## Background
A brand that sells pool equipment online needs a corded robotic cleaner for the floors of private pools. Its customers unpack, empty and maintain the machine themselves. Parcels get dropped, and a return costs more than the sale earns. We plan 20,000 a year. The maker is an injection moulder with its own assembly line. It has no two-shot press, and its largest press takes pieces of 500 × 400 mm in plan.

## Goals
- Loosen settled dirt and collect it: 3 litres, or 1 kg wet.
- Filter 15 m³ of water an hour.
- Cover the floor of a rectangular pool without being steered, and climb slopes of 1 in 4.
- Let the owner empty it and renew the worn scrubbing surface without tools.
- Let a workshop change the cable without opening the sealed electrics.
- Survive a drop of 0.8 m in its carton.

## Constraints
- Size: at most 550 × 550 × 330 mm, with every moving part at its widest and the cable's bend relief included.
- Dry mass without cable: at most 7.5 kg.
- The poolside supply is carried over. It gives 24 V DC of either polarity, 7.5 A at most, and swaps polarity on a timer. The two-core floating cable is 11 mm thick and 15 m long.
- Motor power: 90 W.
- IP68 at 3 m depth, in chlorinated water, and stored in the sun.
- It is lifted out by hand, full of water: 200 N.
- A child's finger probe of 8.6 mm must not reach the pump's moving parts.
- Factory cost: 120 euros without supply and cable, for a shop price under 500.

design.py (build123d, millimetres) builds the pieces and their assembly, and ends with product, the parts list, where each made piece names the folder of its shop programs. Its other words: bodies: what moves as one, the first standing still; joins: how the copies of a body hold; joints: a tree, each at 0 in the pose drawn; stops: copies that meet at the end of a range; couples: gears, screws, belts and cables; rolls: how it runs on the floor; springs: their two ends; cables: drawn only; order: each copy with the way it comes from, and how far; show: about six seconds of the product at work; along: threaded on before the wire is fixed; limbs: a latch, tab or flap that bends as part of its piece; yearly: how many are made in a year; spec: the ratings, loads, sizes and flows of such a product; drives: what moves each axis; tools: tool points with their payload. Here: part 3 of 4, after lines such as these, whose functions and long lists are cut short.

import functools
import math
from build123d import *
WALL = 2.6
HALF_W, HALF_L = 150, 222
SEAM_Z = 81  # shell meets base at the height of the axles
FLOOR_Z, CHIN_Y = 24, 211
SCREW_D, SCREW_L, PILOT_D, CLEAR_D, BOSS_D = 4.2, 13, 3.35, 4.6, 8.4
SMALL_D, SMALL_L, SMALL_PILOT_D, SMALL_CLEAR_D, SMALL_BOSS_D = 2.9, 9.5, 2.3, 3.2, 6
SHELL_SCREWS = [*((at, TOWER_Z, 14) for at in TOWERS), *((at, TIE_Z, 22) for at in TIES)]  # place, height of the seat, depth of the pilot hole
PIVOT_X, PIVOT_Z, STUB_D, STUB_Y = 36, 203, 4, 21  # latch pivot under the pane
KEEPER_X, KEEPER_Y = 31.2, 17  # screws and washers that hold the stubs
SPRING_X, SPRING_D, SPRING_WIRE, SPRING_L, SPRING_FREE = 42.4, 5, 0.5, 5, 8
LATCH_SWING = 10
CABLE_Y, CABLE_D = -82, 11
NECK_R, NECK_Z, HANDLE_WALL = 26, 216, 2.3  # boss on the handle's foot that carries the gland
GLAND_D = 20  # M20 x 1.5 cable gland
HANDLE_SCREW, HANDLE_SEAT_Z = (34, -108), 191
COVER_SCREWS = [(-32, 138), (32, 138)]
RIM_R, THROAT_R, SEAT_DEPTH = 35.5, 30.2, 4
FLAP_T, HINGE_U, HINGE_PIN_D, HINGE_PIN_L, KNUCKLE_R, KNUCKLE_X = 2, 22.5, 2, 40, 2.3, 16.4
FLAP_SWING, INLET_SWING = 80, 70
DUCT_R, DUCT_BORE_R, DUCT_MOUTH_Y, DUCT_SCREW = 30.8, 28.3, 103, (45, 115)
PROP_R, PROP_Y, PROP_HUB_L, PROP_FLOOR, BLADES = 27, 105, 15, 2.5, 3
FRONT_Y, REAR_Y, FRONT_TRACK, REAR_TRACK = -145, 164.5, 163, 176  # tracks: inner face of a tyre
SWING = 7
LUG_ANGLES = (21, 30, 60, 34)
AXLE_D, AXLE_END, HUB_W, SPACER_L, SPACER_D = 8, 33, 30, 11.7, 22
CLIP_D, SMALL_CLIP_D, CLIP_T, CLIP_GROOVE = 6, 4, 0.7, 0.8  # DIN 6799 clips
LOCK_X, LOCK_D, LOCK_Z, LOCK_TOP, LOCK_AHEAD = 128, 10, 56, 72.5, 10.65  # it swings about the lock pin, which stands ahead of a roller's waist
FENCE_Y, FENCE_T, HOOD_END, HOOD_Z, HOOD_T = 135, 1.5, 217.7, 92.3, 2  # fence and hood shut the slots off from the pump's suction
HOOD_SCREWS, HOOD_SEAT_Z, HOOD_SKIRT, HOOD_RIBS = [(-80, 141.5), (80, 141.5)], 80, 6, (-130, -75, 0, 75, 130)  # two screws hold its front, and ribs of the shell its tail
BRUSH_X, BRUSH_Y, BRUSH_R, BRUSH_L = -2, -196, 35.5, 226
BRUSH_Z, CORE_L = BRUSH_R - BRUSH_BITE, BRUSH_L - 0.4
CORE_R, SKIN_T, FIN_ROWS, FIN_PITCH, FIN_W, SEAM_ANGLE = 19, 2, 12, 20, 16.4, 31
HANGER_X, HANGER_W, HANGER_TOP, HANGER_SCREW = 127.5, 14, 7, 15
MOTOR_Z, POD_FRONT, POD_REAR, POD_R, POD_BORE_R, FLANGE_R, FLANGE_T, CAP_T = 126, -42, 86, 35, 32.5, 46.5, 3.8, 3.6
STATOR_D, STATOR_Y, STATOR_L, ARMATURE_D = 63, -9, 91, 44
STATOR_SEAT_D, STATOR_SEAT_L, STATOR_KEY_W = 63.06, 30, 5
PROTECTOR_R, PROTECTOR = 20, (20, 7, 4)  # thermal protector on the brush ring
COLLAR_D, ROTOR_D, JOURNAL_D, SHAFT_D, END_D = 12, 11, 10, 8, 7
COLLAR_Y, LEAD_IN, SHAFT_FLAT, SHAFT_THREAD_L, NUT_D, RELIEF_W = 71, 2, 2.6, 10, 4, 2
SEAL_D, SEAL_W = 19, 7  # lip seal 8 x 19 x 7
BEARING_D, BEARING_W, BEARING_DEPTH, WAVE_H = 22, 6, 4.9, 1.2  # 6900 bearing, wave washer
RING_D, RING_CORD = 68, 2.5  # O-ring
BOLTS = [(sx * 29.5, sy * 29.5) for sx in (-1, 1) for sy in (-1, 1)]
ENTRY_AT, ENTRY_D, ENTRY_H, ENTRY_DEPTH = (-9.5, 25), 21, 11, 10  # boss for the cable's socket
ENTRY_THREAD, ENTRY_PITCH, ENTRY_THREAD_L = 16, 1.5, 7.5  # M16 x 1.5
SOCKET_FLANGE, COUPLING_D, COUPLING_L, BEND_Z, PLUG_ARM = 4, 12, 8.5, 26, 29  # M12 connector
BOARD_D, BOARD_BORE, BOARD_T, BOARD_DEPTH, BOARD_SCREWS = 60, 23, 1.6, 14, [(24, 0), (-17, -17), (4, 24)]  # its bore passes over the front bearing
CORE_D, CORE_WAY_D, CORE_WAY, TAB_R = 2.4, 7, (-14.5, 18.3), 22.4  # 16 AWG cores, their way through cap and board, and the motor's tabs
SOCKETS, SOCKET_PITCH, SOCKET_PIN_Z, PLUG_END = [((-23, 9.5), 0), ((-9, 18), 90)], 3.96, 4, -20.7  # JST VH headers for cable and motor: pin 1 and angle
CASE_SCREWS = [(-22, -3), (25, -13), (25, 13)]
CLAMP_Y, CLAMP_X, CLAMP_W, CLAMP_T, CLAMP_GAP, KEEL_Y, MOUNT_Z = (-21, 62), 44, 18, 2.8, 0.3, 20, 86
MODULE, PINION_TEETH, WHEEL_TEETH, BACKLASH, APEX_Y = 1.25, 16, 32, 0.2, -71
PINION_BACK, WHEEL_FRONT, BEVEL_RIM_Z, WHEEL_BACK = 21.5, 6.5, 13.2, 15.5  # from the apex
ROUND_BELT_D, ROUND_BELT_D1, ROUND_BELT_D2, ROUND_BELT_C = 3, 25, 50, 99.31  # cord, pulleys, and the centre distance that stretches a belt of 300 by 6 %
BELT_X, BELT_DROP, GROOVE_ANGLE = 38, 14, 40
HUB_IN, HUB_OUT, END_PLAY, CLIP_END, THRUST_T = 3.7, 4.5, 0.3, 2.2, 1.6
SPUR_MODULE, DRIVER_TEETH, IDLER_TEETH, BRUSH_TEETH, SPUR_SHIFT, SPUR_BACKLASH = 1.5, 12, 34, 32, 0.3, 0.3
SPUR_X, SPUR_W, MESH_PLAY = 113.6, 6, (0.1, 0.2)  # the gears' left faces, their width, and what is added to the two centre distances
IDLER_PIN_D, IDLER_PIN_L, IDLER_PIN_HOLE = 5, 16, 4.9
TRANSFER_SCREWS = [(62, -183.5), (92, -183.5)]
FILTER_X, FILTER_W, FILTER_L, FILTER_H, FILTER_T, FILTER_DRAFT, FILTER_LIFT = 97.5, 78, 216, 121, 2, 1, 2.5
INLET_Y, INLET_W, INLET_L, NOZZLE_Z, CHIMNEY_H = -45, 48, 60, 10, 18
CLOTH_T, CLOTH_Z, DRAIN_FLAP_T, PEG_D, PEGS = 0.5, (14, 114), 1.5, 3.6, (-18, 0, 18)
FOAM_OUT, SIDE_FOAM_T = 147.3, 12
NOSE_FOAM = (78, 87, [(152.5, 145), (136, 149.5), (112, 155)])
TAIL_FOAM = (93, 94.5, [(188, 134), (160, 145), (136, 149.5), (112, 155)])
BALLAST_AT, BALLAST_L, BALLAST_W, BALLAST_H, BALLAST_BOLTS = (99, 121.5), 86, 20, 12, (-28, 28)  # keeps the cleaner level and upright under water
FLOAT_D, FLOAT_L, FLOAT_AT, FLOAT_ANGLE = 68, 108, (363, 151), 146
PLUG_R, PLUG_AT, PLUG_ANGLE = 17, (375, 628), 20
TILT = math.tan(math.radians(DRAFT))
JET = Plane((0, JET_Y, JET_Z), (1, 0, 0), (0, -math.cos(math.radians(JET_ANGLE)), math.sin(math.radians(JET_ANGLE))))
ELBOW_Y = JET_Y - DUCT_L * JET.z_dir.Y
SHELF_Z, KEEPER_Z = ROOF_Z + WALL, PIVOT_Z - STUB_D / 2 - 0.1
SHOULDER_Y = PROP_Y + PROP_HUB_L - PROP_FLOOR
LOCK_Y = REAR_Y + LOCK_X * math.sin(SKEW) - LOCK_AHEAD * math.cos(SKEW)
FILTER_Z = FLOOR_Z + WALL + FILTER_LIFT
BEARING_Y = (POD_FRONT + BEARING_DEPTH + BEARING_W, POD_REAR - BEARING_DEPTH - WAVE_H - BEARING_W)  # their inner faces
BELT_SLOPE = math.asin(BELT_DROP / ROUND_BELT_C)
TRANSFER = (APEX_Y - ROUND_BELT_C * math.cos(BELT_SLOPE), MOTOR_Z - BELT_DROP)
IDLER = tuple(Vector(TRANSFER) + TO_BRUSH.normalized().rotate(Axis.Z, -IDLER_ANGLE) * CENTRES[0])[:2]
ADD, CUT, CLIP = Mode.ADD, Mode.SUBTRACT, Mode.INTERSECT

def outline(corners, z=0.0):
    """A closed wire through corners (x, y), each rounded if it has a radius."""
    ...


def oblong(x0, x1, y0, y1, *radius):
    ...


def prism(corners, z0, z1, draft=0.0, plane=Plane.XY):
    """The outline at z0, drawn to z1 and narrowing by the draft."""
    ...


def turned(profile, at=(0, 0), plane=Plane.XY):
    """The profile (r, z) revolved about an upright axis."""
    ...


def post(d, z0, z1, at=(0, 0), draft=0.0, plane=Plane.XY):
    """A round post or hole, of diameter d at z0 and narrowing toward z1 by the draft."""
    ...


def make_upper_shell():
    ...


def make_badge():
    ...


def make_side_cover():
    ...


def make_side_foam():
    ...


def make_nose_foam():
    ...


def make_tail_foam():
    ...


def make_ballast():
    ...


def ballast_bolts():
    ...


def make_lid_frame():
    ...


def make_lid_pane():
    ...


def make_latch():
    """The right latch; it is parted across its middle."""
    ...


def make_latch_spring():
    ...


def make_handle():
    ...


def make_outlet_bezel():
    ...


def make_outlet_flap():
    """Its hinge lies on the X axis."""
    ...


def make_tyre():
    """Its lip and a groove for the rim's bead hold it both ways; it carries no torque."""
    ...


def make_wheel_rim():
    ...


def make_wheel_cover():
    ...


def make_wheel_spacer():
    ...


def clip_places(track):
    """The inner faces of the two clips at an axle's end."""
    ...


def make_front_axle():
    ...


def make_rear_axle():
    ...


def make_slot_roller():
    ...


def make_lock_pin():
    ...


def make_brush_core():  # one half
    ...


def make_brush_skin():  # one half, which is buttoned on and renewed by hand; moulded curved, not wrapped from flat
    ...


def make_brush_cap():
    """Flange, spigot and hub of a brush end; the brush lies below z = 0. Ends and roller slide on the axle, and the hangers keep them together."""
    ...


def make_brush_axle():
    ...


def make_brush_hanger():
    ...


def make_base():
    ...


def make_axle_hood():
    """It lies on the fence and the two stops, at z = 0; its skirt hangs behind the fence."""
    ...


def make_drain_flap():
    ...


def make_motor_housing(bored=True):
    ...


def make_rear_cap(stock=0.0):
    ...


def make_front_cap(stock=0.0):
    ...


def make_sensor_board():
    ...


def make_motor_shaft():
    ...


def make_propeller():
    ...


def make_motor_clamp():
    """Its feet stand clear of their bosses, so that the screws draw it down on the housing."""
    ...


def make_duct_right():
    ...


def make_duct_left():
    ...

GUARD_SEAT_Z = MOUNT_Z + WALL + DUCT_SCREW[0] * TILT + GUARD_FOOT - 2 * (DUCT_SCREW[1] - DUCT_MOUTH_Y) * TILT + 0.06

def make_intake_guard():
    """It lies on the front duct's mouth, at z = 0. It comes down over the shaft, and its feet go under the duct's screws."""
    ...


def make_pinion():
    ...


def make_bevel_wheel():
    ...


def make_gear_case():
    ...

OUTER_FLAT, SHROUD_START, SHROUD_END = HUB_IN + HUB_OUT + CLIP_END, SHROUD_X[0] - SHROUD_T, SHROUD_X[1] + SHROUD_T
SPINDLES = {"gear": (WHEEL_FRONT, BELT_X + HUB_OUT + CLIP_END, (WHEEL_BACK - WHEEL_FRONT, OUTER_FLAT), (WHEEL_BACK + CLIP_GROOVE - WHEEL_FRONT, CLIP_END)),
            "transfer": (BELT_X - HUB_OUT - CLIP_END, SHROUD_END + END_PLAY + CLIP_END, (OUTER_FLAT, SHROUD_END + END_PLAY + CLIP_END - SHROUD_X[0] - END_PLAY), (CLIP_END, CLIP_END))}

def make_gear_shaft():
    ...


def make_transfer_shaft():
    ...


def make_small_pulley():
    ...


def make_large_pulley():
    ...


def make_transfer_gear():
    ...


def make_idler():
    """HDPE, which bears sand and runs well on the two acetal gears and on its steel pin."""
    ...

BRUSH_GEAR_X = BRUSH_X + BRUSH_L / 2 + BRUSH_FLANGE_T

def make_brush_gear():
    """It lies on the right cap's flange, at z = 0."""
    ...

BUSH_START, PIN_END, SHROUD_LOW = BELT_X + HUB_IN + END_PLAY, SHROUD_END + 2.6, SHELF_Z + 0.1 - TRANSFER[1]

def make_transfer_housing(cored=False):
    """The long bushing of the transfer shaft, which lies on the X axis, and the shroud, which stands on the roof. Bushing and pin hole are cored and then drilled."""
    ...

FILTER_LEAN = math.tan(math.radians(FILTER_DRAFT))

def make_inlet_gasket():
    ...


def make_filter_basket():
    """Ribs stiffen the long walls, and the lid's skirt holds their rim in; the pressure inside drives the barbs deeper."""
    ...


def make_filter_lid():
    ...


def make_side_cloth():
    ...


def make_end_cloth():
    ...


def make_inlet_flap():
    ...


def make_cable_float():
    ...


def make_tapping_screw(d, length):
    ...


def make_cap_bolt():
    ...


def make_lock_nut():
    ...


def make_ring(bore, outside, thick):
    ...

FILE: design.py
def make_clip(groove, outside):
    with BuildPart() as clip:
        with BuildSketch():
            Circle(outside / 2)
            Circle(groove / 2, mode=CUT)
            Rectangle(outside, 0.86 * groove, align=(Align.MIN, Align.CENTER), mode=CUT)
        extrude(amount=CLIP_T)
    return clip.part


def make_pin(d, length):
    with BuildPart() as pin:
        Cylinder(d / 2, length, align=(Align.CENTER, Align.CENTER, Align.MIN))
        chamfer(pin.edges().filter_by(GeomType.CIRCLE), d / 10)
    return pin.part


def make_wheel_bush():
    bore = AXLE_D / 2 + 0.03
    with BuildPart() as bush:
        add(turned([(bore, -6.5), (4.6, -6.5), (5, -5.8), (5, 0), (7.5, 0), (7.5, 1), (bore + 0.3, 1), (bore, 0.7)]))
    return bush.part


def make_o_ring():
    with BuildPart() as ring:
        Torus((RING_D + RING_CORD) / 2, RING_CORD / 2)
    return ring.part


def make_shaft_seal():
    """Its air side lies on z = 0."""
    r, room = SHAFT_D / 2, (SEAL_D - SHAFT_D) / 2
    case = [(0.93, 0), (1, 0.1), (1, 0.9), (0.93, 1), (0.76, 1), (0.72, 0.95), (0.72, 0.28)]
    lips = [(0.3, 0.28), (0.25, 0.42), (0.36, 0.6), (0.36, 0.88), (0.23, 0.95), (0, 0.72), (0.17, 0.3), (0, 0.1), (0, 0.04), (0.22, 0)]
    with BuildPart() as seal:
        add(turned([(r + a * room, b * SEAL_W) for a, b in case] + [(r + a * SEAL_W, b * SEAL_W) for a, b in lips]))
    return seal.part


def make_wave_washer():
    wave = (WAVE_H - 0.3) / 2
    edges = [Edge.make_spline([(r * math.cos(a), r * math.sin(a), wave + wave * math.cos(3 * a)) for a in (math.radians(10 * k) for k in range(36))], periodic=True) for r in (8.9, 10.8)]
    with BuildPart() as washer:
        extrude(Face.make_surface_from_curves(*edges), amount=0.3, dir=(0, 0, 1))
    return washer.part


def make_stator():
    """Steel can with two ferrite magnets and the brush ring; z runs from its brush end."""
    can, gap = STATOR_D / 2, ARMATURE_D / 2 + 0.6
    with BuildPart() as stator:
        add(turned([(can - 2.5, 0), (can - 0.5, 0), (can, 0.5), (can, STATOR_L), (can - 2.5, STATOR_L)]))
        add(turned(oblong(gap, can - 2.4, 26, 80)).cut(prism(oblong(-7, 7, -40, 40), 20, 90)).solids())
        add(turned(oblong(13, can - 2.4, 2, 4)))
        add([prism(oblong(s * 10.05, s * 27, -4, 4), 4, 13) for s in (-1, 1)])  # carbon brushes in their boxes
        add([prism(oblong(s * (TAB_R - 0.4), s * (TAB_R + 0.4), -3.15, 3.15), -1, 2) for s in (-1, 1)])  # solder tags of its two leads
        add(prism(oblong(-STATOR_KEY_W / 2, STATOR_KEY_W / 2, 0.45 - can, 2.3 - can), -2, 1))  # key
    return stator.part


def make_armature():
    """Commutator, windings and slotted stack, on a sleeve from the front bearing to the shaft's collar; z as on the stator."""
    front, rear, bore, sleeve = BEARING_Y[0] - STATOR_Y, COLLAR_Y - STATOR_Y, ROTOR_D / 2 - 0.015, ROTOR_D / 2 + 1.2
    r = ARMATURE_D / 2
    with BuildPart() as armature:
        add(turned([(bore, front), (sleeve, front), (sleeve, 2), (10, 2), (10, 16), (r - 3, 20, 4), (r - 3, 29), (r, 29), (r, 73), (r - 3, 73), (r - 3, rear, 4), (bore, rear)]))
        with BuildSketch(Plane.XY.offset(29)):
            with PolarLocations(r, 12):
                Rectangle(4, 2.4)
        extrude(amount=44, mode=CUT)
    return armature.part


def make_socket():
    """Pin 1 stands at the origin, and the mouth faces -Y."""
    z, half = SOCKET_PIN_Z, 0.57
    pin = [(half, -2.7), (half, z + half, 1.5), (-13.4, z + half), (-13.4, z - half), (-half, z - half, 0.4), (-half, -2.7)]
    with BuildPart() as socket:
        add(prism(oblong(-1.95, SOCKET_PITCH + 1.95, -7.7, -4), 0, 8.5))
        add(prism([(-7, 7.3), (-7, 8.5), (-12, 8.5), (-12, 9.1), (-13, 9.1), (-14.9, 8), (-14.9, 7.3)], -0.7, SOCKET_PITCH + 0.7, plane=Plane.YZ))
        add([prism(pin, x - half, x + half, plane=Plane.YZ) for x in (0, SOCKET_PITCH)])
    return socket.part

def make_socket_plug():
    with BuildPart() as plug:
        add(prism(oblong(-1.95, SOCKET_PITCH + 1.95, PLUG_END, -7.7), 0.7, 7.2))
        add(prism([(-17, 7), (-15.5, 7), (-15.5, 9.3), (-11.9, 9.3), (-11.9, 8.6), (-10.8, 8.6), (-9.8, 10.4), (-20, 10.4), (-20, 9.3), (-17, 9.3)], 0, SOCKET_PITCH, plane=Plane.YZ))  # latch
        add([prism(oblong(x - 0.57, x + 0.57, -13.6, -7), SOCKET_PIN_Z - 0.57, SOCKET_PIN_Z + 0.57) for x in (0, SOCKET_PITCH)], mode=CUT)
    return plug.part


def make_protector():
    with BuildPart() as protector:
        Box(*PROTECTOR, align=(Align.CENTER, Align.CENTER, Align.MAX))
        fillet(protector.edges().filter_by(Axis.X), 1)
    return protector.part


def make_pod_socket():
    """Its flange, with a ring under it, seats on z = 0. The insert with the contacts is then turned and locked, so that the angled plug points at the gland."""
    r, floor = ENTRY_THREAD / 2, SOCKET_FLANGE - COUPLING_L
    with BuildPart() as socket:
        with BuildSketch():
            RegularPolygon(9.5, 6, major_radius=False)
        extrude(amount=SOCKET_FLANGE)
        add(turned([(0, 0.5 - ENTRY_THREAD_L), (r - 0.7, 0.5 - ENTRY_THREAD_L), (r, 1.2 - ENTRY_THREAD_L), (r, 0), (0, 0)]))
        add(turned(oblong(4.2, COUPLING_D / 2, floor, SOCKET_FLANGE)), mode=CUT)
    return socket.part


def make_pod_plug():
    """Its threaded ring ends on z = 0, and the cable leaves along +X."""
    with BuildPart() as plug:
        add(turned([(4.3, 0), (COUPLING_D / 2, 0), (COUPLING_D / 2, COUPLING_L + 0.3), (9, COUPLING_L + 0.3), (9, 16.5), (7.5, 16.5), (7.5, BEND_Z + 7.5, 5), (0, BEND_Z + 7.5), (0, COUPLING_L + 0.3), (4.3, COUPLING_L + 0.3)]))
        add(post(14.6, 0, PLUG_ARM, (0, BEND_Z), 1, Plane.YZ))
    return plug.part


def make_round_belt_belt():
    a = math.asin((ROUND_BELT_D1 - ROUND_BELT_D2) / 2 / ROUND_BELT_C)  # slope of the runs
    r1, r2 = ROUND_BELT_D1 / 2, ROUND_BELT_D2 / 2
    top1, top2 = (r1 * math.sin(a), r1 * math.cos(a)), (ROUND_BELT_C + r2 * math.sin(a), r2 * math.cos(a))
    with BuildPart() as belt:
        with BuildLine() as middle:
            Line(top1, top2)
            ThreePointArc(top2, (ROUND_BELT_C + r2, 0), (top2[0], -top2[1]))
            Line((top2[0], -top2[1]), (top1[0], -top1[1]))
            ThreePointArc((top1[0], -top1[1]), (-r1, 0), top1)
        with BuildSketch(Plane(origin=(*top1, 0), z_dir=(math.cos(a), -math.sin(a), 0))):
            Circle(ROUND_BELT_D / 2)
        sweep(path=middle.wire())
    return belt.part


NUT_H, SPIRAL_R, SPIRAL_LEAN, SPIRAL_BEND, SPIRAL_TURNS = 26, 70, 12, 40, 5
GLAND_THREAD_L, GLAND_BODY_H = 13, 15


def on_spiral(share):
    """A place on the spiral's centre line, with Z along it."""
    return Pos(0, 0, NUT_H) * Rot(0, SPIRAL_LEAN, 0) * Pos(SPIRAL_R, 0, 0) * Rot(0, SPIRAL_BEND * share, 0) * Pos(-SPIRAL_R, 0, 0)


def make_gland_body():
    with BuildPart() as gland:
        add(turned([(CABLE_D / 2, -GLAND_THREAD_L), (GLAND_D / 2, -GLAND_THREAD_L), (GLAND_D / 2, 0), (13, 0), (13, 3), (GLAND_D / 2, 3), (GLAND_D / 2, GLAND_BODY_H), (CABLE_D / 2, GLAND_BODY_H)]))
    return gland.part


def make_gland_nut():
    with BuildPart() as nut:
        with BuildSketch():
            RegularPolygon(13, 6, major_radius=False)
            Circle(GLAND_D / 2, mode=CUT)
        extrude(amount=6)
    return nut.part


def make_strain_relief():
    bore, steps = CABLE_D / 2 + 0.3, 10 * SPIRAL_TURNS + 6
    coil = Solid.make_loft([outline(oblong(bore + 0.2, 11.6 - k / steps, -2.3, 2.3, 1.1)).moved(on_spiral(0.88 * k / steps - 0.04) * Rot(0, 0, 36 * k + 60) * Plane.XZ.location) for k in range(steps + 1)])
    with BuildPart() as relief:
        add(turned([(0, 0.3), (22, 0.3), (22, 5.5, 1.5), (17.5, 12, 8), (14.5, NUT_H - 5, 2), (12, NUT_H - 4), (12, NUT_H, 1.2), (0, NUT_H)]))
        add([prism(oblong(x - 2.1, x + 2.1, s * y, s * 30, 1.5), 6.5, NUT_H - 6) for x, y in ((-6.6, 11), (0, 12.5), (6.6, 11)) for s in (-1, 1)], mode=CUT)  # grip slots
        add([prism(oblong(s * 13.5, s * 30, 6.5, 40, 4), -30, 30, plane=Plane.XZ) for s in (-1, 1)], mode=CUT)  # spanner flats
        add([post(27, 0, 3.3), post(GLAND_D, 0, GLAND_BODY_H), post(2 * bore, 0, NUT_H)], mode=CUT)
        add([coil, turned(oblong(bore, 11.2, -9, 0, 1)).moved(on_spiral(1))])
    return relief.part


def make_cable_tie():
    r = CABLE_D / 2
    with BuildPart() as tie:
        add(turned(oblong(r, r + 2, 0, 5)))
        add([prism(oblong(r + 0.5, r + 8.5, -4.5, 4.5, 1.5), 0, 6.5), prism(oblong(-r - 4.5, -r - 0.5, -3.5, 3.5, 1.2), 0, 5)])
    return tie.part


def make_plug():
    """The cable enters at z = 0."""
    with BuildPart() as plug:
        add(turned([(0, 0), (8, 0), (11, 30), (15, 34), (15, 62), (17, 62), (17, 92, 2), (13, 92), (13, 84), (0, 84)]))
        add([post(3, 84, 91, (s * 5, 0)) for s in (-1, 1)])
    return plug.part


# ==== Places
def along_x(x, y, z, side=1):
    """A piece's Z to the right or to the left, its Y up."""
    return Pos(x, y, z) * Rot(0, 0, 90 - 90 * side) * Plane.YZ.location


def along_y(y, side=1):
    """A piece's Z along the motor's axis, to the rear or to the front, its Y up."""
    return Pos(0, y, MOTOR_Z) * Rot(0, 0, 90 + 90 * side) * Plane.XZ.location


def spot(place, *at):
    return [round(v, 4) for v in (place * Pos(*at or (0, 0, 0))).position]


def heading(place, *way):
    return [round(a - b, 5) for a, b in zip((place * Pos(*way)).position, place.position)]


TURNS, FLIP = (Rot(0, 0, 0), Rot(0, 0, 180)), Rot(180, 0, 0)
FRONT_AXLE, REAR_AXLE = Pos(0, FRONT_Y, SEAM_Z), Pos(LOCK_X, LOCK_Y, SEAM_Z) * Rot(0, 0, SWING) * Pos(-LOCK_X, LOCK_AHEAD, 0)
HUBS = [axle * along_x(side * track, 0, 0, side) for axle, track in ((FRONT_AXLE, FRONT_TRACK), (REAR_AXLE, REAR_TRACK)) for side in (1, -1)]
WHEELS = [hub * Rot(0, 0, 90 + side * lug) for hub, side, lug in zip(HUBS, (1, -1, 1, -1), LUG_ANGLES)]
JETS = [turn * JET.location for turn in TURNS]
HINGES = [jet * Pos(0, HINGE_U, FLAP_T / 2 - SEAT_DEPTH) for jet in JETS]
BRUSH = Pos(0, BRUSH_Y, BRUSH_Z) * Rot(-SEAM_ANGLE, 0, 0)
BRUSH_HALVES = [BRUSH * Pos(BRUSH_X, 0, 0) * Rot(angle, 0, 0) for angle in (0, 180)]
CAPS = [along_y(POD_FRONT, -1), along_y(POD_REAR)]
BEARINGS = [cap * Pos(0, 0, -BEARING_DEPTH - BEARING_W - gap) for cap, gap in zip(CAPS, (0, WAVE_H))]
PROPELLERS = [along_y(side * PROP_Y, side) for side in (-1, 1)]
BOARD = CAPS[0] * Pos(0, 0, -BOARD_DEPTH) * FLIP
HEADERS = [BOARD * Pos(*at, BOARD_T) * Rot(0, 0, angle) for at, angle in SOCKETS]
FILTERS = [turn * Pos(FILTER_X, 0, FILTER_Z) for turn in TURNS]
KEEPERS = [turn * Pos(KEEPER_X, side * KEEPER_Y, KEEPER_Z) * FLIP for turn in TURNS for side in (-1, 1)]
GLAND = Pos(0, CABLE_Y, NECK_Z)
FLOAT = Pos(*FLOAT_AT, FLOAT_D / 2) * Rot(0, 0, FLOAT_ANGLE) * Plane.YZ.location
PLUG = Pos(*PLUG_AT, PLUG_R) * Rot(0, 0, PLUG_ANGLE) * Plane.YZ.location
ENTRY = CAPS[0] * Pos(*ENTRY_AT, CAP_T + ENTRY_H)
PLUG_LEAN = math.degrees(math.atan2(-ENTRY_AT[0], NECK_Z - GLAND_THREAD_L - ENTRY.position.Z))  # it points at the gland
POD_PLUG = ENTRY * Pos(0, 0, SOCKET_FLANGE - COUPLING_L) * Rot(0, 0, 90 - PLUG_LEAN)
DRAINS = [Pos(side * FILTER_X, 0, FLOOR_Z - DRAIN_FLAP_T) for side in (1, -1)]


def in_mesh(angle, centre, teeth, other_centre, other_teeth):
    """The angle at which a gear meshes with one that stands at this angle."""
    line = math.degrees(math.atan2(other_centre[1] - centre[1], other_centre[0] - centre[0]))
    return line + 180 + (180 + (line - angle) * teeth) / other_teeth


IDLER_TURN = in_mesh(-SEAM_ANGLE, (BRUSH_Y, BRUSH_Z), BRUSH_TEETH, IDLER, IDLER_TEETH)
SPINDLE = Pos(0, *TRANSFER) * Rot(in_mesh(IDLER_TURN, IDLER, IDLER_TEETH, TRANSFER, DRIVER_TEETH) % (360 / DRIVER_TEETH), 0, 0)
SHAFT_CLIPS = [along_x(WHEEL_BACK + 0.05, APEX_Y, MOTOR_Z) * Rot(0, 0, 180),
               *(along_x(x + side * 0.05, *at, side) * Rot(0, 0, 90) for x, at, side in ((BELT_X + HUB_OUT, (APEX_Y, MOTOR_Z), 1), (BELT_X - HUB_OUT, TRANSFER, -1), (SHROUD_END + END_PLAY, TRANSFER, 1)))]


def cloth_places(width, angle):
    foot = width / 2 - FILTER_T - (FILTER_H - CLOTH_Z[0]) * FILTER_LEAN
    return [basket * turn * Rot(0, 0, angle) * Pos(0, foot, CLOTH_Z[0]) * Rot(90 - FILTER_DRAFT, 0, 0) for basket in FILTERS for turn in TURNS]


def clip_seats(which):
    return [hub * Pos(0, 0, clip_places(0)[which] + 0.05) * Rot(0, 0, 90) for hub in HUBS]


if __name__ == "__main__":
    side_cover, side_foam, nose_foam, tail_foam, ballast = make_side_cover(), make_side_foam(), make_nose_foam(), make_tail_foam(), make_ballast()
    latch, latch_spring, bezel, flap = make_latch(), make_latch_spring(), make_outlet_bezel(), make_outlet_flap()
    duct_right, duct_left, roller, shaft_clip = make_duct_right(), make_duct_left(), make_slot_roller(), make_clip(SMALL_CLIP_D, 9)
    tyre, rim, wheel_cover, spacer, bush, clip = make_tyre(), make_wheel_rim(), make_wheel_cover(), make_wheel_spacer(), make_wheel_bush(), make_clip(CLIP_D, 12)
    brush_core, brush_skin, hanger, brush_cap = make_brush_core(), make_brush_skin(), make_brush_hanger(), make_brush_cap()
    guard, gasket, drain_flap = make_intake_guard(), make_inlet_gasket(), make_drain_flap()
    clamp, propeller, seal, o_ring = make_motor_clamp(), make_propeller(), make_shaft_seal(), make_o_ring()
    basket, filter_lid, side_cloth, end_cloth, inlet_flap = make_filter_basket(), make_filter_lid(), make_side_cloth(), make_end_cloth(), make_inlet_flap()
    screw, small_screw, bolt, nut = make_tapping_screw(SCREW_D, SCREW_L), make_tapping_screw(SMALL_D, SMALL_L), make_cap_bolt(), make_lock_nut()
    inner_ring, outer_ring = make_ring(JOURNAL_D, 13.8, BEARING_W), make_ring(13.9, BEARING_D, BEARING_W)
    hinge_pin, keeper, socket, socket_plug = make_pin(HINGE_PIN_D, HINGE_PIN_L), make_ring(3.2, 12, 1), make_socket(), make_socket_plug()
    wall_x = HALF_W - WALL + 0.3 - (COVER_SCREWS[0][1] - SEAM_Z + 10) * TILT
    assembly = Compound(children=[
        Location() * make_base(),  # Base-1
        Location() * make_upper_shell(),  # Upper shell-1
        Location() * make_badge(),  # Badge plate-1
        Location() * make_handle(),  # Handle-1
        *[turn * side_cover for turn in TURNS],  # Side cover
        *[along_x(side * HALF_W, 0, 0, side) * side_foam for side in (1, -1)],  # Side foam
        *[TURNS[1] * Pos(side * (FOAM_OUT - NOSE_FOAM[0] / 2), 0, 0) * nose_foam for side in (-1, 1)],  # Nose foam
        *[Pos(side * (FOAM_OUT - TAIL_FOAM[0] / 2), 0, 0) * tail_foam for side in (1, -1)],  # Tail foam
        *[Pos(side * BALLAST_AT[0], BALLAST_AT[1], FLOOR_Z + WALL + BALLAST_H / 2) * ballast for side in (1, -1)],  # Ballast
        *[Pos(*at, FLOOR_Z) * FLIP * make_ring(4.3, 9, 0.5) for at in ballast_bolts()],  # Ballast washer
        *[Pos(*at, FLOOR_Z - 0.5) * FLIP * bolt for at in ballast_bolts()],  # Ballast bolt
        *[Pos(*at, z - WALL) * FLIP * screw for at, z, _ in SHELL_SCREWS],  # Shell screw
        *[along_x(side * wall_x, *at, -side) * screw for side in (1, -1) for at in COVER_SCREWS],  # Cover screw
        *[Pos(side * HANDLE_SCREW[0], HANDLE_SCREW[1], HANDLE_SEAT_Z - WALL) * FLIP * screw for side in (1, -1)],  # Handle screw
        Location() * make_lid_frame(),  # Lid frame-1
        Location() * make_lid_pane(),  # Lid pane-1
        *[turn * latch for turn in TURNS],  # Latch
        *[turn * Pos(SPRING_X, 0, PIVOT_Z + 0.5) * latch_spring for turn in TURNS],  # Latch spring
        *[place * keeper for place in KEEPERS],  # Keeper washer
        *[place * Pos(0, 0, 1) * small_screw for place in KEEPERS],  # Keeper screw
        *[jet * bezel for jet in JETS],  # Outlet bezel
        *[hinge * flap for hinge in HINGES],  # Outlet flap
        *[hinge * along_x(-HINGE_PIN_L / 2, 0, 0) * hinge_pin for hinge in HINGES],  # Hinge pin
        *[turn * Pos(0, ELBOW_Y, MOTOR_Z) * duct_right for turn in TURNS],  # Duct right half
        *[turn * Pos(0, ELBOW_Y, MOTOR_Z) * duct_left for turn in TURNS],  # Duct left half
        *[along_y(side * DUCT_MOUTH_Y, side) * guard for side in (-1, 1)],  # Intake guard
        *[turn * Pos(side * DUCT_SCREW[0], -DUCT_SCREW[1], GUARD_SEAT_Z) * screw for turn in TURNS for side in (1, -1)],  # Duct screw
        FRONT_AXLE * along_x(0, 0, 0) * make_front_axle(),  # Front axle-1
        REAR_AXLE * along_x(0, 0, 0) * make_rear_axle(),  # Rear axle-1
        *[REAR_AXLE * along_x(side * LOCK_X, 0, 0, side) * roller for side in (1, -1)],  # Slot roller
        Pos(LOCK_X, LOCK_Y, LOCK_Z) * make_lock_pin(),  # Lock pin-1
        Pos(0, 0, HOOD_Z) * make_axle_hood(),  # Axle hood-1
        *[Pos(*at, HOOD_SEAT_Z - WALL) * FLIP * screw for at in HOOD_SCREWS],  # Hood screw
        *[wheel * tyre for wheel in WHEELS],  # Tyre
        *[wheel * rim for wheel in WHEELS],  # Wheel rim
        *[wheel * wheel_cover for wheel in WHEELS],  # Wheel cover
        *[wheel * Pos(0, 0, 1) * FLIP * bush for wheel in WHEELS],  # Inner bush
        *[wheel * Pos(0, 0, HUB_W - 1) * bush for wheel in WHEELS],  # Outer bush
        *[hub * Pos(0, 0, -SPACER_L - 0.2) * spacer for hub in HUBS],  # Wheel spacer
        *[place * clip for place in clip_seats(0)],  # Inner clip
        *[place * clip for place in clip_seats(1)],  # Outer clip
        *[half * brush_core for half in BRUSH_HALVES],  # Brush core
        *[half * brush_skin for half in BRUSH_HALVES],  # Brush skin
        *[BRUSH * along_x(BRUSH_X + side * BRUSH_L / 2, 0, 0, side) * brush_cap for side in (-1, 1)],  # Brush cap
        BRUSH * along_x(BRUSH_GEAR_X, 0, 0) * make_brush_gear(),  # Brush gear-1
        BRUSH * along_x(0, 0, 0) * make_brush_axle(),  # Brush axle-1
        *[Pos(side * HANGER_X, BRUSH_Y, BRUSH_Z) * hanger for side in (1, -1)],  # Brush hanger
        *[Pos(side * HANGER_X, BRUSH_Y + HANGER_SCREW, BRUSH_Z + HANGER_TOP - WALL) * FLIP * screw for side in (1, -1)],  # Hanger screw
        Pos(0, 0, MOTOR_Z) * make_motor_housing(),  # Motor housing-1
        CAPS[0] * make_front_cap(),  # Front cap-1
        CAPS[1] * make_rear_cap(),  # Rear cap-1
        *[cap * Pos(0, 0, 0.39 * RING_CORD) * o_ring for cap in CAPS],  # O-ring
        *[cap * Pos(0, 0, CAP_T - SEAL_W) * seal for cap in CAPS],  # Shaft seal
        *[place * outer_ring for place in BEARINGS],  # Bearing outer ring
        *[place * inner_ring for place in BEARINGS],  # Bearing inner ring
        BEARINGS[1] * Pos(0, 0, BEARING_W) * make_wave_washer(),  # Wave washer-1
        *[cap * Pos(*at, CAP_T) * bolt for cap in CAPS for at in BOLTS],  # Cap bolt
        *[cap * Pos(*at, -FLANGE_T) * FLIP * nut for cap in CAPS for at in BOLTS],  # Cap nut
        along_y(STATOR_Y) * make_stator(),  # Motor stator-1
        along_y(STATOR_Y) * make_armature(),  # Motor armature-1
        along_y(0) * make_motor_shaft(),  # Motor shaft-1
        *[place * propeller for place in PROPELLERS],  # Propeller
        *[place * Pos(0, 0, PROP_HUB_L) * nut for place in PROPELLERS],  # Propeller nut
        BOARD * make_sensor_board(),  # Sensor board-1
        *[place * socket for place in HEADERS],  # Board socket
        *[place * socket_plug for place in HEADERS],  # Board plug
        *[BOARD * Pos(x, -y, BOARD_T) * small_screw for x, y in BOARD_SCREWS],  # Board screw
        along_y(STATOR_Y + 2) * Pos(0, -PROTECTOR_R, 0) * make_protector(),  # Motor protector-1
        ENTRY * make_pod_socket(),  # Pod socket-1
        POD_PLUG * make_pod_plug(),  # Pod plug-1
        *[Pos(0, y, MOTOR_Z) * clamp for y in CLAMP_Y],  # Motor clamp
        *[Pos(side * CLAMP_X, y, MOUNT_Z + CLAMP_GAP + WALL) * screw for y in CLAMP_Y for side in (1, -1)],  # Clamp screw
        along_y(APEX_Y) * make_pinion(),  # Pinion-1
        along_x(0, APEX_Y, MOTOR_Z) * make_bevel_wheel(),  # Bevel wheel-1
        along_x(WHEEL_BACK + CLIP_GROOVE, APEX_Y, MOTOR_Z) * make_ring(6.4, 12, THRUST_T),  # Thrust washer-1
        along_x(SPINDLES["gear"][0], APEX_Y, MOTOR_Z) * make_gear_shaft(),  # Gear shaft-1
        CAPS[0] * Pos(0, 0, CAP_T) * make_gear_case(),  # Gear case-1
        *[CAPS[0] * Pos(*at, CAP_T + 2.2) * small_screw for at in CASE_SCREWS],  # Case screw
        along_x(BELT_X, APEX_Y, MOTOR_Z) * make_small_pulley(),  # Small pulley-1
        SPINDLE * along_x(BELT_X, 0, 0, -1) * make_large_pulley(),  # Large pulley-1
        along_x(BELT_X, APEX_Y, MOTOR_Z) * Rot(0, 0, 180 + math.degrees(BELT_SLOPE)) * make_round_belt_belt(),  # Brush belt-1
        SPINDLE * along_x(SPINDLES["transfer"][0], 0, 0) * make_transfer_shaft(),  # Transfer shaft-1
        SPINDLE * along_x(SPUR_X, 0, 0) * make_transfer_gear(),  # Transfer gear-1
        *[place * shaft_clip for place in SHAFT_CLIPS],  # Shaft clip
        Pos(0, *TRANSFER) * make_transfer_housing(),  # Transfer housing-1
        *[Pos(x, y, MOUNT_Z + WALL + 0.3 - (SHROUD_START - x) * TILT) * screw for x, y in TRANSFER_SCREWS],  # Transfer screw
        along_x(SPUR_X, *IDLER) * Rot(0, 0, IDLER_TURN) * make_idler(),  # Idler-1
        along_x(PIN_END - IDLER_PIN_L, *IDLER) * make_pin(IDLER_PIN_D, IDLER_PIN_L),  # Idler pin-1
        *[place * drain_flap for place in DRAINS],  # Drain flap
        *[place * Pos(0, 0, -FILTER_LIFT) * gasket for place in FILTERS],  # Inlet gasket
        *[place * basket for place in FILTERS],  # Filter basket
        *[place * Pos(0, 0, FILTER_H) * filter_lid for place in FILTERS],  # Filter lid
        *[place * side_cloth for place in cloth_places(FILTER_W, 90)],  # Side cloth
        *[place * end_cloth for place in cloth_places(FILTER_L, 0)],  # End cloth
        *[place * Pos(0, 0, CHIMNEY_H) * inlet_flap for place in FILTERS],  # Inlet flap
        GLAND * make_gland_body(),  # Gland body-1
        GLAND * Pos(0, 0, -HANDLE_WALL - WALL - 6) * make_gland_nut(),  # Gland nut-1
        GLAND * make_strain_relief(),  # Strain relief-1
        GLAND * on_spiral(1) * make_cable_tie(),  # Cable tie-1
        FLOAT * make_cable_float(),  # Cable float-1
        PLUG * make_plug(),  # Plug-1
    ])


# ==== The product
def copies(name, *numbers):
    return [f"{name}-{k}" for k in numbers]


def made(folder, material, finish, **more):
    return {"folder": folder, "material": material, "finish": finish, **more}


def stainless(name, **more):
    return {"bought": name, "finish": "stainless steel", "material": "stainless steel 316", **more}


def thread(male, d, pitch, z0, z1):
    return {"male": male, "d": d, "pitch": pitch, "from": [0, 0, z0], "to": [0, 0, z1]}


def hinge(name, on, at, axis, **more):
    return {"name": name, "type": "hinge", "on": on, "moves": name, "at": list(at), "axis": list(axis), **more}


def put(names, way, travel):
    return {"put": [names] if isinstance(names, str) else names, "from": list(way), "travel": travel}


def group(name, first, *steps):
    return {"group": name, "steps": [{"put": [first]}, *steps]}


def lead(d, finish, points, ends, in_float=()):
    """A cable through points; ends gives the way in which it passes some of them."""
    ways = [Vector(ends[k] if k in ends else Vector(points[min(k + 1, len(points) - 1)]) - Vector(points[max(k - 1, 0)])).normalized() for k in range(len(points))]
    return {"d": d, "finish": finish, "through": [["float" if k in in_float else "body", list(p), [round(v, 4) for v in ways[k]]] for k, p in enumerate(points)]}


UP, DOWN, RIGHT, LEFT, AHEAD, ASTERN = (0, 0, 1), (0, 0, -1), (1, 0, 0), (-1, 0, 0), (0, -1, 0), (0, 1, 0)
BLUE, ORANGE, GREY, BLACK, BEIGE, WHITE = "#24507e plastic", "#e0703c plastic", "#a3a8a6 plastic", "#1d1e20 plastic", "#dcc08a plastic", "#ecebe4 plastic"
WHEEL_NAMES = ["front right wheel", "front left wheel", "rear right wheel", "rear left wheel"]
MOTOR = "permanent magnet DC motor set 24 V 90 W, 63 mm, 2800 rpm, stator with brushes and wound armature"
POD_CONNECTOR = "circular power connector M12 T-coded, 63 V 12 A, IP68"
SPIRAL_GLAND = "spiral cable gland M20 x 1.5, IP68, for 11 mm cable"
LARGE_SCREW, SMALL_SCREW = f"TAPPING {SCREW_D}x{SCREW_L}", f"TAPPING {SMALL_D}x{SMALL_L}"
ACETAL, FILLED, STEEL = "acetal (POM)", "PP-GF30", "stainless steel 316"
BUSH = {"bought": "flanged plain bush 8 x 10 x 7.5, flange 15, plastic", "finish": BEIGE, "material": ACETAL, "grams": 0.5}

PIECES = {
    "Base": made("base", "ASA", BLUE), "Upper shell": made("upper_shell", "ASA", BLUE), "Badge plate": made("badge", "ASA", "#232a66 plastic"),
    "Handle": made("handle", "ASA", BLUE), "Side cover": made("side_cover", "ASA", ORANGE),
    "Side foam": made("side_foam", "foam", "black foam"), "Nose foam": made("nose_foam", "foam", "black foam"), "Tail foam": made("tail_foam", "foam", "black foam"),
    "Lid frame": made("lid_frame", "ASA", BLUE), "Lid pane": made("lid_pane", "PC", "#141e29 plastic"),
    "Latch": made("latch", ACETAL, GREY), "Latch spring": made("latch_spring", "stainless steel 304", "stainless steel"),
    "Outlet bezel": made("outlet_bezel", "ASA", ORANGE), "Outlet flap": made("outlet_flap", ACETAL, BLACK),
    "Duct right half": made("duct_right", "ABS", BLACK), "Duct left half": made("duct_left", "ABS", BLACK), "Intake guard": made("intake_guard", "ABS", BLACK),
    "Ballast": made("ballast", STEEL, "stainless steel"), "Ballast bolt": stainless("ISO7045 M4x14"), "Ballast washer": stainless("DIN137 M4"),
    "Front axle": made("front_axle", STEEL, "stainless steel"), "Rear axle": made("rear_axle", STEEL, "stainless steel"), "Lock pin": made("lock_pin", ACETAL, WHITE),
    "Tyre": made("tyre", "TPE", "#2b2b2a rubber"), "Wheel rim": made("wheel_rim", "PP", "#d1522a plastic"), "Wheel cover": made("wheel_cover", "PP", GREY),
    "Wheel spacer": made("wheel_spacer", ACETAL, BEIGE), "Slot roller": made("slot_roller", ACETAL, BEIGE), "Axle hood": made("axle_hood", "ABS", BLACK),
    "Brush core": made("brush_core", "ABS", GREY), "Brush skin": made("brush_skin", "TPE", GREY), "Brush cap": made("brush_cap", ACETAL, GREY),
    "Brush gear": made("brush_gear", ACETAL, BLACK), "Brush axle": made("brush_axle", STEEL, "stainless steel"), "Brush hanger": made("brush_hanger", ACETAL, BLACK),
    "Motor housing": made("motor_housing", "PBT-GF30", BLACK),
    "Front cap": made("front_cap", "PBT-GF30", BLACK, threads=[{"male": False, "d": ENTRY_THREAD, "pitch": ENTRY_PITCH, "from": [*ENTRY_AT, CAP_T + ENTRY_H], "to": [*ENTRY_AT, CAP_T + ENTRY_H - ENTRY_THREAD_L]}]),
    "Rear cap": made("rear_cap", "PBT-GF30", BLACK),
    "Motor shaft": made("motor_shaft", STEEL, "stainless steel", threads=[thread(True, NUT_D, 0.7, s * (SHOULDER_Y + RELIEF_W), s * (SHOULDER_Y + SHAFT_THREAD_L)) for s in (-1, 1)]),
    "Propeller": made("propeller", FILLED, WHITE), "Sensor board": made("sensor_board", "FR4", "green"), "Motor clamp": made("motor_clamp", FILLED, BLACK),
    "Pinion": made("pinion", ACETAL, WHITE), "Bevel wheel": made("bevel_wheel", ACETAL, WHITE), "Gear case": made("gear_case", ACETAL, BLACK),
    "Gear shaft": made("gear_shaft", STEEL, "stainless steel"), "Transfer shaft": made("transfer_shaft", STEEL, "stainless steel"),
    "Small pulley": made("small_pulley", ACETAL, WHITE), "Large pulley": made("large_pulley", ACETAL, WHITE), "Idler": made("idler", "HDPE", BLACK),
    "Transfer housing": made("transfer_housing", ACETAL, BLACK), "Transfer gear": made("transfer_gear", ACETAL, WHITE),
    "Drain flap": made("drain_flap", "rubber EPDM", "black rubber"), "Inlet gasket": made("inlet_gasket", "foam", "black foam"),
    "Filter basket": made("filter_basket", "PP", GREY), "Filter lid": made("filter_lid", "PP", GREY),
    "Side cloth": made("side_cloth", "fabric", "white fabric"), "End cloth": made("end_cloth", "fabric", "white fabric"),
    "Inlet flap": made("inlet_flap", "rubber EPDM", "black rubber"), "Cable float": made("cable_float", "foam", "#e2cc7c plastic"),
    **{f"{name} screw": stainless(LARGE_SCREW) for name in ("Shell", "Cover", "Handle", "Duct", "Hanger", "Clamp", "Transfer", "Hood")},
    **{f"{name} screw": stainless(SMALL_SCREW) for name in ("Keeper", "Board", "Case")},
    "Cap bolt": stainless("ISO7045 M4x14"), "Cap nut": stainless("ISO10511 M4"), "Propeller nut": stainless("ISO10511 M4"),
    "Keeper washer": stainless("penny washer 3.2 x 12 x 1, stainless", grams=0.8), "Thrust washer": stainless("ISO7089 M6"), "Idler pin": stainless(f"ISO2338 {IDLER_PIN_D}x{IDLER_PIN_L}"),
    "Hinge pin": stainless(f"ISO2338 {HINGE_PIN_D}x{HINGE_PIN_L}"), "Shaft clip": stainless(f"DIN6799 {SMALL_CLIP_D}"),
    "Inner clip": stainless(f"DIN6799 {CLIP_D}"), "Outer clip": stainless(f"DIN6799 {CLIP_D}"), "Inner bush": BUSH, "Outer bush": BUSH,
    "Bearing outer ring": {"bought": "BEARING 6900"}, "Bearing inner ring": {"bought": "BEARING 6900"},
    "Wave washer": {"bought": "wave spring washer for bearing 6900, 21.6 x 17.8 x 0.3, 30 N", "finish": "steel", "material": "spring steel", "flexible": True, "grams": 0.28},
    "O-ring": {"bought": f"ORING {RING_D}x{RING_CORD}", "material": "rubber EPDM"},
    "Shaft seal": {"bought": "rotary shaft seal 8 x 19 x 7, twin lip, nbr, stainless spring", "finish": "black rubber", "material": "rubber NBR", "grams": 3},
    "Motor stator": {"bought": MOTOR, "finish": "zinc steel", "material": "steel", "grams": 660},
    "Motor armature": {"bought": MOTOR, "finish": "copper", "material": "steel", "grams": 620},
    **{name: {"bought": "JST VH connector, 2 pins, side entry, 10 A: header B2PS-VH with housing VHR-2N", "finish": WHITE, "material": "PA6", "grams": 0.8} for name in ("Board socket", "Board plug")},
    "Motor protector": {"bought": "bimetal motor protector, opens at 100 C or after 20 s at 7 A, holds 4.5 A, self-resetting, 24 V DC 15 A", "finish": "steel", "material": "steel", "grams": 3},
    "Pod socket": {"bought": f"{POD_CONNECTOR}: sealed panel socket M16 x 1.5, positionable, with O-ring and leads", "finish": "stainless steel", "material": STEEL, "grams": 14,
                   "threads": [thread(True, ENTRY_THREAD, ENTRY_PITCH, 0, 0.5 - ENTRY_THREAD_L), thread(False, COUPLING_D, 1, SOCKET_FLANGE, SOCKET_FLANGE - COUPLING_L)]},

    "Pod plug": {"bought": f"{POD_CONNECTOR}: angled plug with O-ring, moulded on the cable", "finish": BLACK, "material": "PVC", "grams": 16, "threads": [thread(True, COUPLING_D, 1, 0, COUPLING_L)]},
    "Brush belt": {"bought": "round drive belt 3 mm, endless, 300 long", "finish": "green rubber", "material": "TPU", "grams": 2.54},
    "Gland body": {"bought": SPIRAL_GLAND, "finish": GREY, "material": "PA6", "grams": 7,
                   "threads": [thread(True, GLAND_D, 1.5, 0, -GLAND_THREAD_L), thread(True, GLAND_D, 1.5, 3, GLAND_BODY_H)]},
    "Strain relief": {"bought": "spiral cap nut M20 x 1.5 for cable gland", "finish": GREY, "material": "PA6", "grams": 28, "threads": [thread(False, GLAND_D, 1.5, 3.3, GLAND_BODY_H)]},
    "Gland nut": {"bought": "gland lock nut M20 x 1.5, nylon", "finish": GREY, "material": "PA6", "grams": 2, "threads": [thread(False, GLAND_D, 1.5, 0, 6)]},
    "Cable tie": {"bought": "cable tie 5 mm, nylon", "finish": BLACK, "material": "PA6", "grams": 1},
    "Plug": {"bought": "two-pin locking plug 24 V 10 A, IP67", "finish": "#14606a plastic", "material": "PVC", "grams": 45},
}

BODIES = {
    "body": ["Base-1"],
    "pump": ["Motor shaft-1", "Motor armature-1", "Pinion-1", *(c for name in ("Bearing inner ring", "Propeller", "Propeller nut") for c in copies(name, 1, 2))],
    "gear shaft": ["Gear shaft-1", "Bevel wheel-1", "Thrust washer-1", "Small pulley-1", *copies("Shaft clip", 1, 2)],
    "transfer shaft": ["Transfer shaft-1", "Large pulley-1", "Transfer gear-1", *copies("Shaft clip", 3, 4)],
    "idler": ["Idler-1"],
    "brush": ["Brush axle-1", "Brush gear-1", *copies("Brush cap", 1, 2), *copies("Brush core", 1, 2), *copies("Brush skin", 1, 2)],
    "steering": ["Rear axle-1", *copies("Slot roller", 1, 2), *(c for name in ("Inner clip", "Outer clip", "Wheel spacer") for c in copies(name, 3, 4))],
    **{wheel: [f"{name}-{k}" for name in ("Wheel rim", "Tyre", "Wheel cover", "Inner bush", "Outer bush")] for k, wheel in enumerate(WHEEL_NAMES, 1)},
    "front flap": ["Outlet flap-1"], "rear flap": ["Outlet flap-2"],
    "lid": ["Lid pane-1", "Lid frame-1", *copies("Latch spring", 1, 2), *copies("Keeper washer", 1, 2, 3, 4), *copies("Keeper screw", 1, 2, 3, 4)],
    "right latch": ["Latch-1"], "left latch": ["Latch-2"], "float": ["Cable float-1"],
}

JOINS = [
    ["Badge plate-1", "Upper shell-1", "glue"], ["Lid pane-1", "Lid frame-1", "glue"], ["Motor protector-1", "Motor stator-1", "glue"],
    ["Motor stator-1", "Motor housing-1", "glue"], ["Motor armature-1", "Motor shaft-1", "press"], ["Pinion-1", "Motor shaft-1", "press"],
    ["Bevel wheel-1", "Gear shaft-1", "press"], ["Small pulley-1", "Gear shaft-1", "press"],
    ["Idler pin-1", "Transfer housing-1", "press"], ["Large pulley-1", "Transfer shaft-1", "press"],
    ["Brush core-1", "Brush core-2", "weld"], ["Lock pin-1", "Base-1", "snap"],
    *([f"{name}-{k}", "Base-1", how] for k in (1, 2) for name, how in (("Drain flap", "snap"), ("Inlet gasket", "glue"))),
    *([f"{name}-{k}", "Upper shell-1", "glue"] for name in ("Side foam", "Nose foam", "Tail foam") for k in (1, 2)),
    ["Shaft seal-1", "Front cap-1", "press"], ["Shaft seal-2", "Rear cap-1", "press"],
    *([f"Motor clamp-{k}", "Motor housing-1", "clamp"] for k in (1, 2)),
    *([f"Bearing inner ring-{k}", "Motor shaft-1", "press"] for k in (1, 2)), *([f"Board socket-{k}", "Sensor board-1", "solder"] for k in (1, 2)),
    *([f"{a}-{k}", f"{b}-{k}", how] for k in (1, 2) for a, b, how in (
        ("Duct right half", "Duct left half", "weld"), ("Outlet bezel", "Duct right half", "snap"), ("Outlet bezel", "Duct left half", "snap"),
        ("Board plug", "Board socket", "snap"), ("Brush skin", "Brush core", "snap"), ("Filter lid", "Filter basket", "snap"), ("Inlet flap", "Filter basket", "snap"))),
    *([f"Filter basket-{k}", "Base-1", "rests"] for k in (1, 2)),
    *([f"{name}-{k}", f"Filter basket-{(k + 1) // 2}", "weld"] for name in ("Side cloth", "End cloth") for k in (1, 2, 3, 4)),
    *([f"{name}-{k}", f"Wheel rim-{k}", how] for k in (1, 2, 3, 4) for name, how in (("Tyre", "snap"), ("Wheel cover", "snap"), ("Inner bush", "press"), ("Outer bush", "press"))),
]

JOINTS = [
    hinge("pump", "body", (0, 0, MOTOR_Z), ASTERN),
    hinge("gear shaft", "body", (BELT_X / 2, APEX_Y, MOTOR_Z), RIGHT),
    hinge("transfer shaft", "body", ((BELT_X + SPUR_X) / 2, *TRANSFER), RIGHT),
    hinge("idler", "body", (SPUR_X + SPUR_W / 2, *IDLER), RIGHT),
    hinge("brush", "body", (0, BRUSH_Y, BRUSH_Z), RIGHT),
    # The rear axle lags behind the jet: going ahead it lies straight on its two stops, going astern its left end rolls to the front of its slot.
    # The rollers turn on the axle, but are listed in its body
    hinge("steering", "body", (LOCK_X, LOCK_Y, SEAM_Z), UP, range=[-SWING, 0], holds_by="load"),
    *(hinge(name, "body" if k < 2 else "steering", spot(HUBS[k], 0, 0, HUB_W / 2), heading(HUBS[k - k % 2], *UP)) for k, name in enumerate(WHEEL_NAMES)),
    *(hinge(name, "body", spot(place), heading(place, *LEFT), range=[0, FLAP_SWING], holds_by="load") for name, place in zip(("front flap", "rear flap"), HINGES)),
    {"name": "lid", "type": "slide", "on": "body", "moves": "lid", "at": [0, 0, PIVOT_Z], "axis": list(UP), "range": [0, 60], "comes_out": True, "holds_by": "hand",
     "after": {"right latch": LATCH_SWING, "left latch": LATCH_SWING}},
    *(hinge(name, "lid", spot(turn, PIVOT_X, 0, PIVOT_Z), heading(turn, *AHEAD), range=[0, LATCH_SWING]) for name, turn in zip(("right latch", "left latch"), TURNS)),
    hinge("float", "body", spot(FLOAT), heading(FLOAT, *UP), range=[-30, 30], slack=True),  # the float grips the cable and goes where that goes
]


def cap_steps(k, name, *more):
    out, inward = heading(CAPS[k - 1], *UP), heading(CAPS[k - 1], *DOWN)
    return group(name.lower(), f"{name}-1", put(f"Shaft seal-{k}", out, 20), put(f"O-ring-{k}", inward, 20), *more)


def bearing_step(k):
    """A sleeve presses it on by its inner ring."""
    return put([f"Bearing outer ring-{k}", f"Bearing inner ring-{k}"], heading(CAPS[k - 1], *UP), 110)


def closing_steps(k, name):
    four, out, inward = range(4 * k - 3, 4 * k + 1), heading(CAPS[k - 1], *UP), heading(CAPS[k - 1], *DOWN)
    nuts = [{"put": [f"Cap nut-{n}"], "path": [[8 * v for v in inward], heading(CAPS[k - 1], x, 0, 0)]} for n, (x, _) in zip(four, BOLTS)]
    return [put(f"@{name}", out, 110), put(copies("Cap bolt", *four), out, 20), *nuts]


def wheel_steps(k):
    out, inward = heading(HUBS[k - 1], *UP), heading(HUBS[k - 1], *DOWN)
    return [group(WHEEL_NAMES[k - 1], f"Wheel rim-{k}", put(f"Inner bush-{k}", inward, 15), put(f"Outer bush-{k}", out, 20), put(f"Tyre-{k}", inward, 50)),
            put(f"Wheel spacer-{k}", out, 50), put(f"@{WHEEL_NAMES[k - 1]}", out, 45),
            {"put": [f"Outer clip-{k}"], "path": [[0, 0, -12], [30 * v for v in out]]}, put(f"Wheel cover-{k}", out, 20)]


def jet_steps(k):
    along, back = heading(JETS[k - 1], 0, 0, 20), heading(JETS[k - 1], *DOWN)
    return [group(f"flap {k}", f"Outlet flap-{k}", put(f"Hinge pin-{k}", RIGHT, 50)), group(f"outlet {k}", f"Outlet bezel-{k}", put(f"@flap {k}", back, 40)),
            {"put": [f"@outlet {k}"], "path": [along, heading(TURNS[k - 1], 0, -110, 0)]}]


def filter_steps(k):
    cloths = [{"put": [f"{name}-{j}"], "path": [heading(places[j - 1], 0, 0, 2), [0, 0, 130]]} for j in (2 * k - 1, 2 * k)
              for name, places in (("Side cloth", cloth_places(FILTER_W, 90)), ("End cloth", cloth_places(FILTER_L, 0)))]
    return [group(f"filter {k}", f"Filter basket-{k}", *cloths, put(f"Inlet flap-{k}", UP, 120), put(f"Filter lid-{k}", UP, 15)), put(f"@filter {k}", UP, 240)]


def latch_steps(k):
    tipped = {"at": spot(TURNS[k - 1], PIVOT_X, 0, PIVOT_Z), "axis": heading(TURNS[k - 1], *AHEAD), "angle": LATCH_SWING}
    return [put(f"Latch spring-{k}", DOWN, 40), {"put": [f"Latch-{k}"], "turn": tipped, "path": [[0, 0, -2.75], heading(TURNS[k - 1], 14.5, 0, 0), [0, 0, 60]]},
            put(copies("Keeper washer", 2 * k - 1, 2 * k), DOWN, 40), put(copies("Keeper screw", 2 * k - 1, 2 * k), DOWN, 40)]


ORDER = [
    {"put": ["Base-1"]}, put(copies("Ballast", 1, 2), UP, 100), *(put(copies(name, 1, 2, 3, 4), DOWN, 30) for name in ("Ballast washer", "Ballast bolt")),
    group("rear axle", "Rear axle-1", *(put(f"Slot roller-{k}", heading(HUBS[k + 1], *UP), 95) for k in (1, 2)), put(copies("Inner clip", 3, 4), DOWN, 15)),
    put("@rear axle", UP, 60), put("Front axle-1", UP, 60), put(copies("Inner clip", 1, 2), DOWN, 15), put("Lock pin-1", DOWN, 70), put("Axle hood-1", UP, 40),
    put(copies("Hood screw", 1, 2), DOWN, 80), put(copies("Drain flap", 1, 2), DOWN, 20), put(copies("Inlet gasket", 1, 2), UP, 70),
    group("board", "Sensor board-1", put(copies("Board socket", 1, 2), ASTERN, 10)),
    # The motor's leads are 100 long: their plug goes on the board while the cap stands 50 off the housing
    cap_steps(1, "Front cap", put("Pod socket-1", AHEAD, 20), put("@board", ASTERN, 20), put(copies("Board screw", 1, 2, 3), ASTERN, 20),
              *({"put": [f"Board plug-{k}"], "path": [heading(place, 0, -8, 0), [0, 15, 0]]} for k, place in enumerate(HEADERS, 1))),
    cap_steps(2, "Rear cap", put("Wave washer-1", AHEAD, 15)),
    group("rotor", "Motor shaft-1", put("Motor armature-1", AHEAD, 210), bearing_step(2)),
    group("motor", "Motor stator-1", put("Motor protector-1", AHEAD, 20), put("@rotor", ASTERN, 230), bearing_step(1)),
    group("gearbox", "Gear case-1", put("Thrust washer-1", ASTERN, 45), put("Bevel wheel-1", ASTERN, 55), put("Gear shaft-1", RIGHT, 50),
          put("Shaft clip-1", ASTERN, 40), put("Small pulley-1", RIGHT, 15), put("Shaft clip-2", DOWN, 20)),
    group("pump", "Motor housing-1", put("@motor", ASTERN, 230), *closing_steps(1, "front cap"), *closing_steps(2, "rear cap"),
          put("Pinion-1", AHEAD, 90), put("@gearbox", AHEAD, 90), put(copies("Case screw", 1, 2, 3), AHEAD, 70),
          put("Propeller-1", AHEAD, 30), put("Propeller nut-1", AHEAD, 15), put("Propeller-2", ASTERN, 30), put("Propeller nut-2", ASTERN, 15)),
    put("@pump", UP, 100), put(copies("Motor clamp", 1, 2), UP, 110), put(copies("Clamp screw", 1, 2, 3, 4), UP, 110),
    *(group(f"duct {k}", f"Duct right half-{k}", put(f"Duct left half-{k}", heading(TURNS[k - 1], *LEFT), 20)) for k in (1, 2)),
    *({"put": [f"@duct {k}"], "path": [heading(TURNS[k - 1], 0, -27, 0), [0, 0, 110]]} for k in (1, 2)),
    put(copies("Intake guard", 1, 2), UP, 110), put(copies("Duct screw", 1, 2, 3, 4), UP, 110),
    group("transfer", "Transfer housing-1", put("Transfer gear-1", DOWN, 55), put("Transfer shaft-1", LEFT, 100), put("Large pulley-1", LEFT, 15), put(copies("Shaft clip", 3, 4), DOWN, 20),
          {"put": ["Idler-1"], "path": [[0, -0.8, -1.2], [0, 0, -45]]}, put("Idler pin-1", RIGHT, 20)),
    {"put": ["@transfer"], "path": [[0, 0, 25], [4, 0, 0], [0, 0, 95]]}, put(copies("Transfer screw", 1, 2), UP, 110),
    {"put": ["Brush belt-1"], "in_place": "wound"},  # it is endless, and is stretched over its two pulleys from the side
    group("brush core", "Brush core-1", put("Brush core-2", heading(BRUSH_HALVES[1], *UP), 30)),
    group("brush", "@brush core", *(put(f"Brush skin-{k}", heading(BRUSH_HALVES[k - 1], *UP), 40) for k in (1, 2)), put("Brush axle-1", RIGHT, 260),
          put("Brush cap-1", LEFT, 35), put("Brush cap-2", RIGHT, 35), put("Brush gear-1", RIGHT, 25), put("Brush hanger-1", RIGHT, 20), put("Brush hanger-2", LEFT, 20)),
    {"put": ["Pod plug-1"], "path": [[0, -10, 0], [0, 0, 110]]},  # its cable slides in the gland until the shell is down; then the gland is tightened
    group("shell", "Upper shell-1", put("Handle-1", UP, 70), put(copies("Handle screw", 1, 2), DOWN, 120),
          put("Gland body-1", UP, 60), put("Gland nut-1", DOWN, 140), put("Strain relief-1", UP, 40),
          put("Side foam-1", RIGHT, 30), put("Side foam-2", LEFT, 30), put("Side cover-1", RIGHT, 30), put("Side cover-2", LEFT, 30),
          put(copies("Cover screw", 1, 2), LEFT, 30), put(copies("Cover screw", 3, 4), RIGHT, 30),
          put([*copies("Nose foam", 1, 2), *copies("Tail foam", 1, 2)], DOWN, 90), put("Badge plate-1", AHEAD, 20)),
    put("@shell", UP, 150), put(copies("Shell screw", *range(1, len(SHELL_SCREWS) + 1)), DOWN, 160), put("@brush", DOWN, 70), put(copies("Hanger screw", 1, 2), DOWN, 55),
    *(step for k in (1, 2) for step in jet_steps(k)),
    *(step for k in (1, 2, 3, 4) for step in wheel_steps(k)),
    *(step for k in (1, 2) for step in filter_steps(k)),
    group("lid", "Lid frame-1", put("Lid pane-1", UP, 40), *latch_steps(1), *latch_steps(2)),
    put("@lid", UP, 130),  # the ledge on the motor housing cams the latches aside
    # The cable comes with the pod's plug on it. Its free end goes up through gland nut, gland and strain relief before the shell is set down, and then takes the float and its plug
    {"put": ["Cable tie-1"], "in_place": "tied"}, {"put": ["Cable float-1"], "in_place": "threaded"}, put("Plug-1", UP, 40),
]

TAIL = POD_PLUG * Pos(PLUG_ARM, 0, BEND_Z)
INSIDE = [spot(TAIL), (0, CABLE_Y, NECK_Z - GLAND_THREAD_L), (0, CABLE_Y, NECK_Z + NUT_H)]
SPIRAL = [GLAND * on_spiral(share) for share in (0.5, 1)]
ARCH_OF_CABLE = [(52, -80, 297), (104, -70, 299), (183, -65, 284), (264, -62, 251), (345, -28, 197), (392, 4, 145), (428, 48, 91), (438, 94, 48)]
LOW, HIGH = CABLE_D / 2, 3 * CABLE_D / 2
COILS = [(288, 232, HIGH), (305, 305, LOW), (360, 405, LOW), (434, 474, LOW), (550, 538, LOW), (675, 566, LOW), (805, 556, LOW), (852, 485, LOW), (821, 373, LOW), (755, 258, LOW), (668, 175, LOW),
         (568, 155, LOW), (475, 182, LOW), (405, 260, LOW), (385, 360, HIGH), (410, 480, HIGH), (462, 614, HIGH), (560, 720, LOW), (720, 735, LOW), (849, 635, LOW), (934, 539, LOW), (953, 419, LOW),
         (890, 304, LOW), (787, 234, HIGH), (671, 213, HIGH), (560, 245, LOW), (528, 335, LOW), (616, 430, LOW), (760, 484, HIGH), (900, 530, HIGH), (985, 595, HIGH), (930, 700, LOW), (790, 775, LOW),
         (630, 750, HIGH), (500, 630, HIGH), (440, 475, HIGH), (455, 330, LOW), (545, 215, HIGH), (697, 178, HIGH), (830, 168, LOW), (960, 230, LOW), (1025, 371, LOW), (1030, 560, LOW), (945, 740, LOW),
         (770, 815, LOW), (584, 838, LOW), (438, 834, LOW), (323, 791, LOW), (264, 690, LOW), (295, 610, 10)]
ROUTE = [*INSIDE, *map(spot, SPIRAL), *ARCH_OF_CABLE, *(spot(FLOAT, 0, 0, side * FLOAT_L / 2) for side in (-1, 1)), *COILS, spot(PLUG)]
THROUGH_FLOAT = len(INSIDE) + len(SPIRAL) + len(ARCH_OF_CABLE)
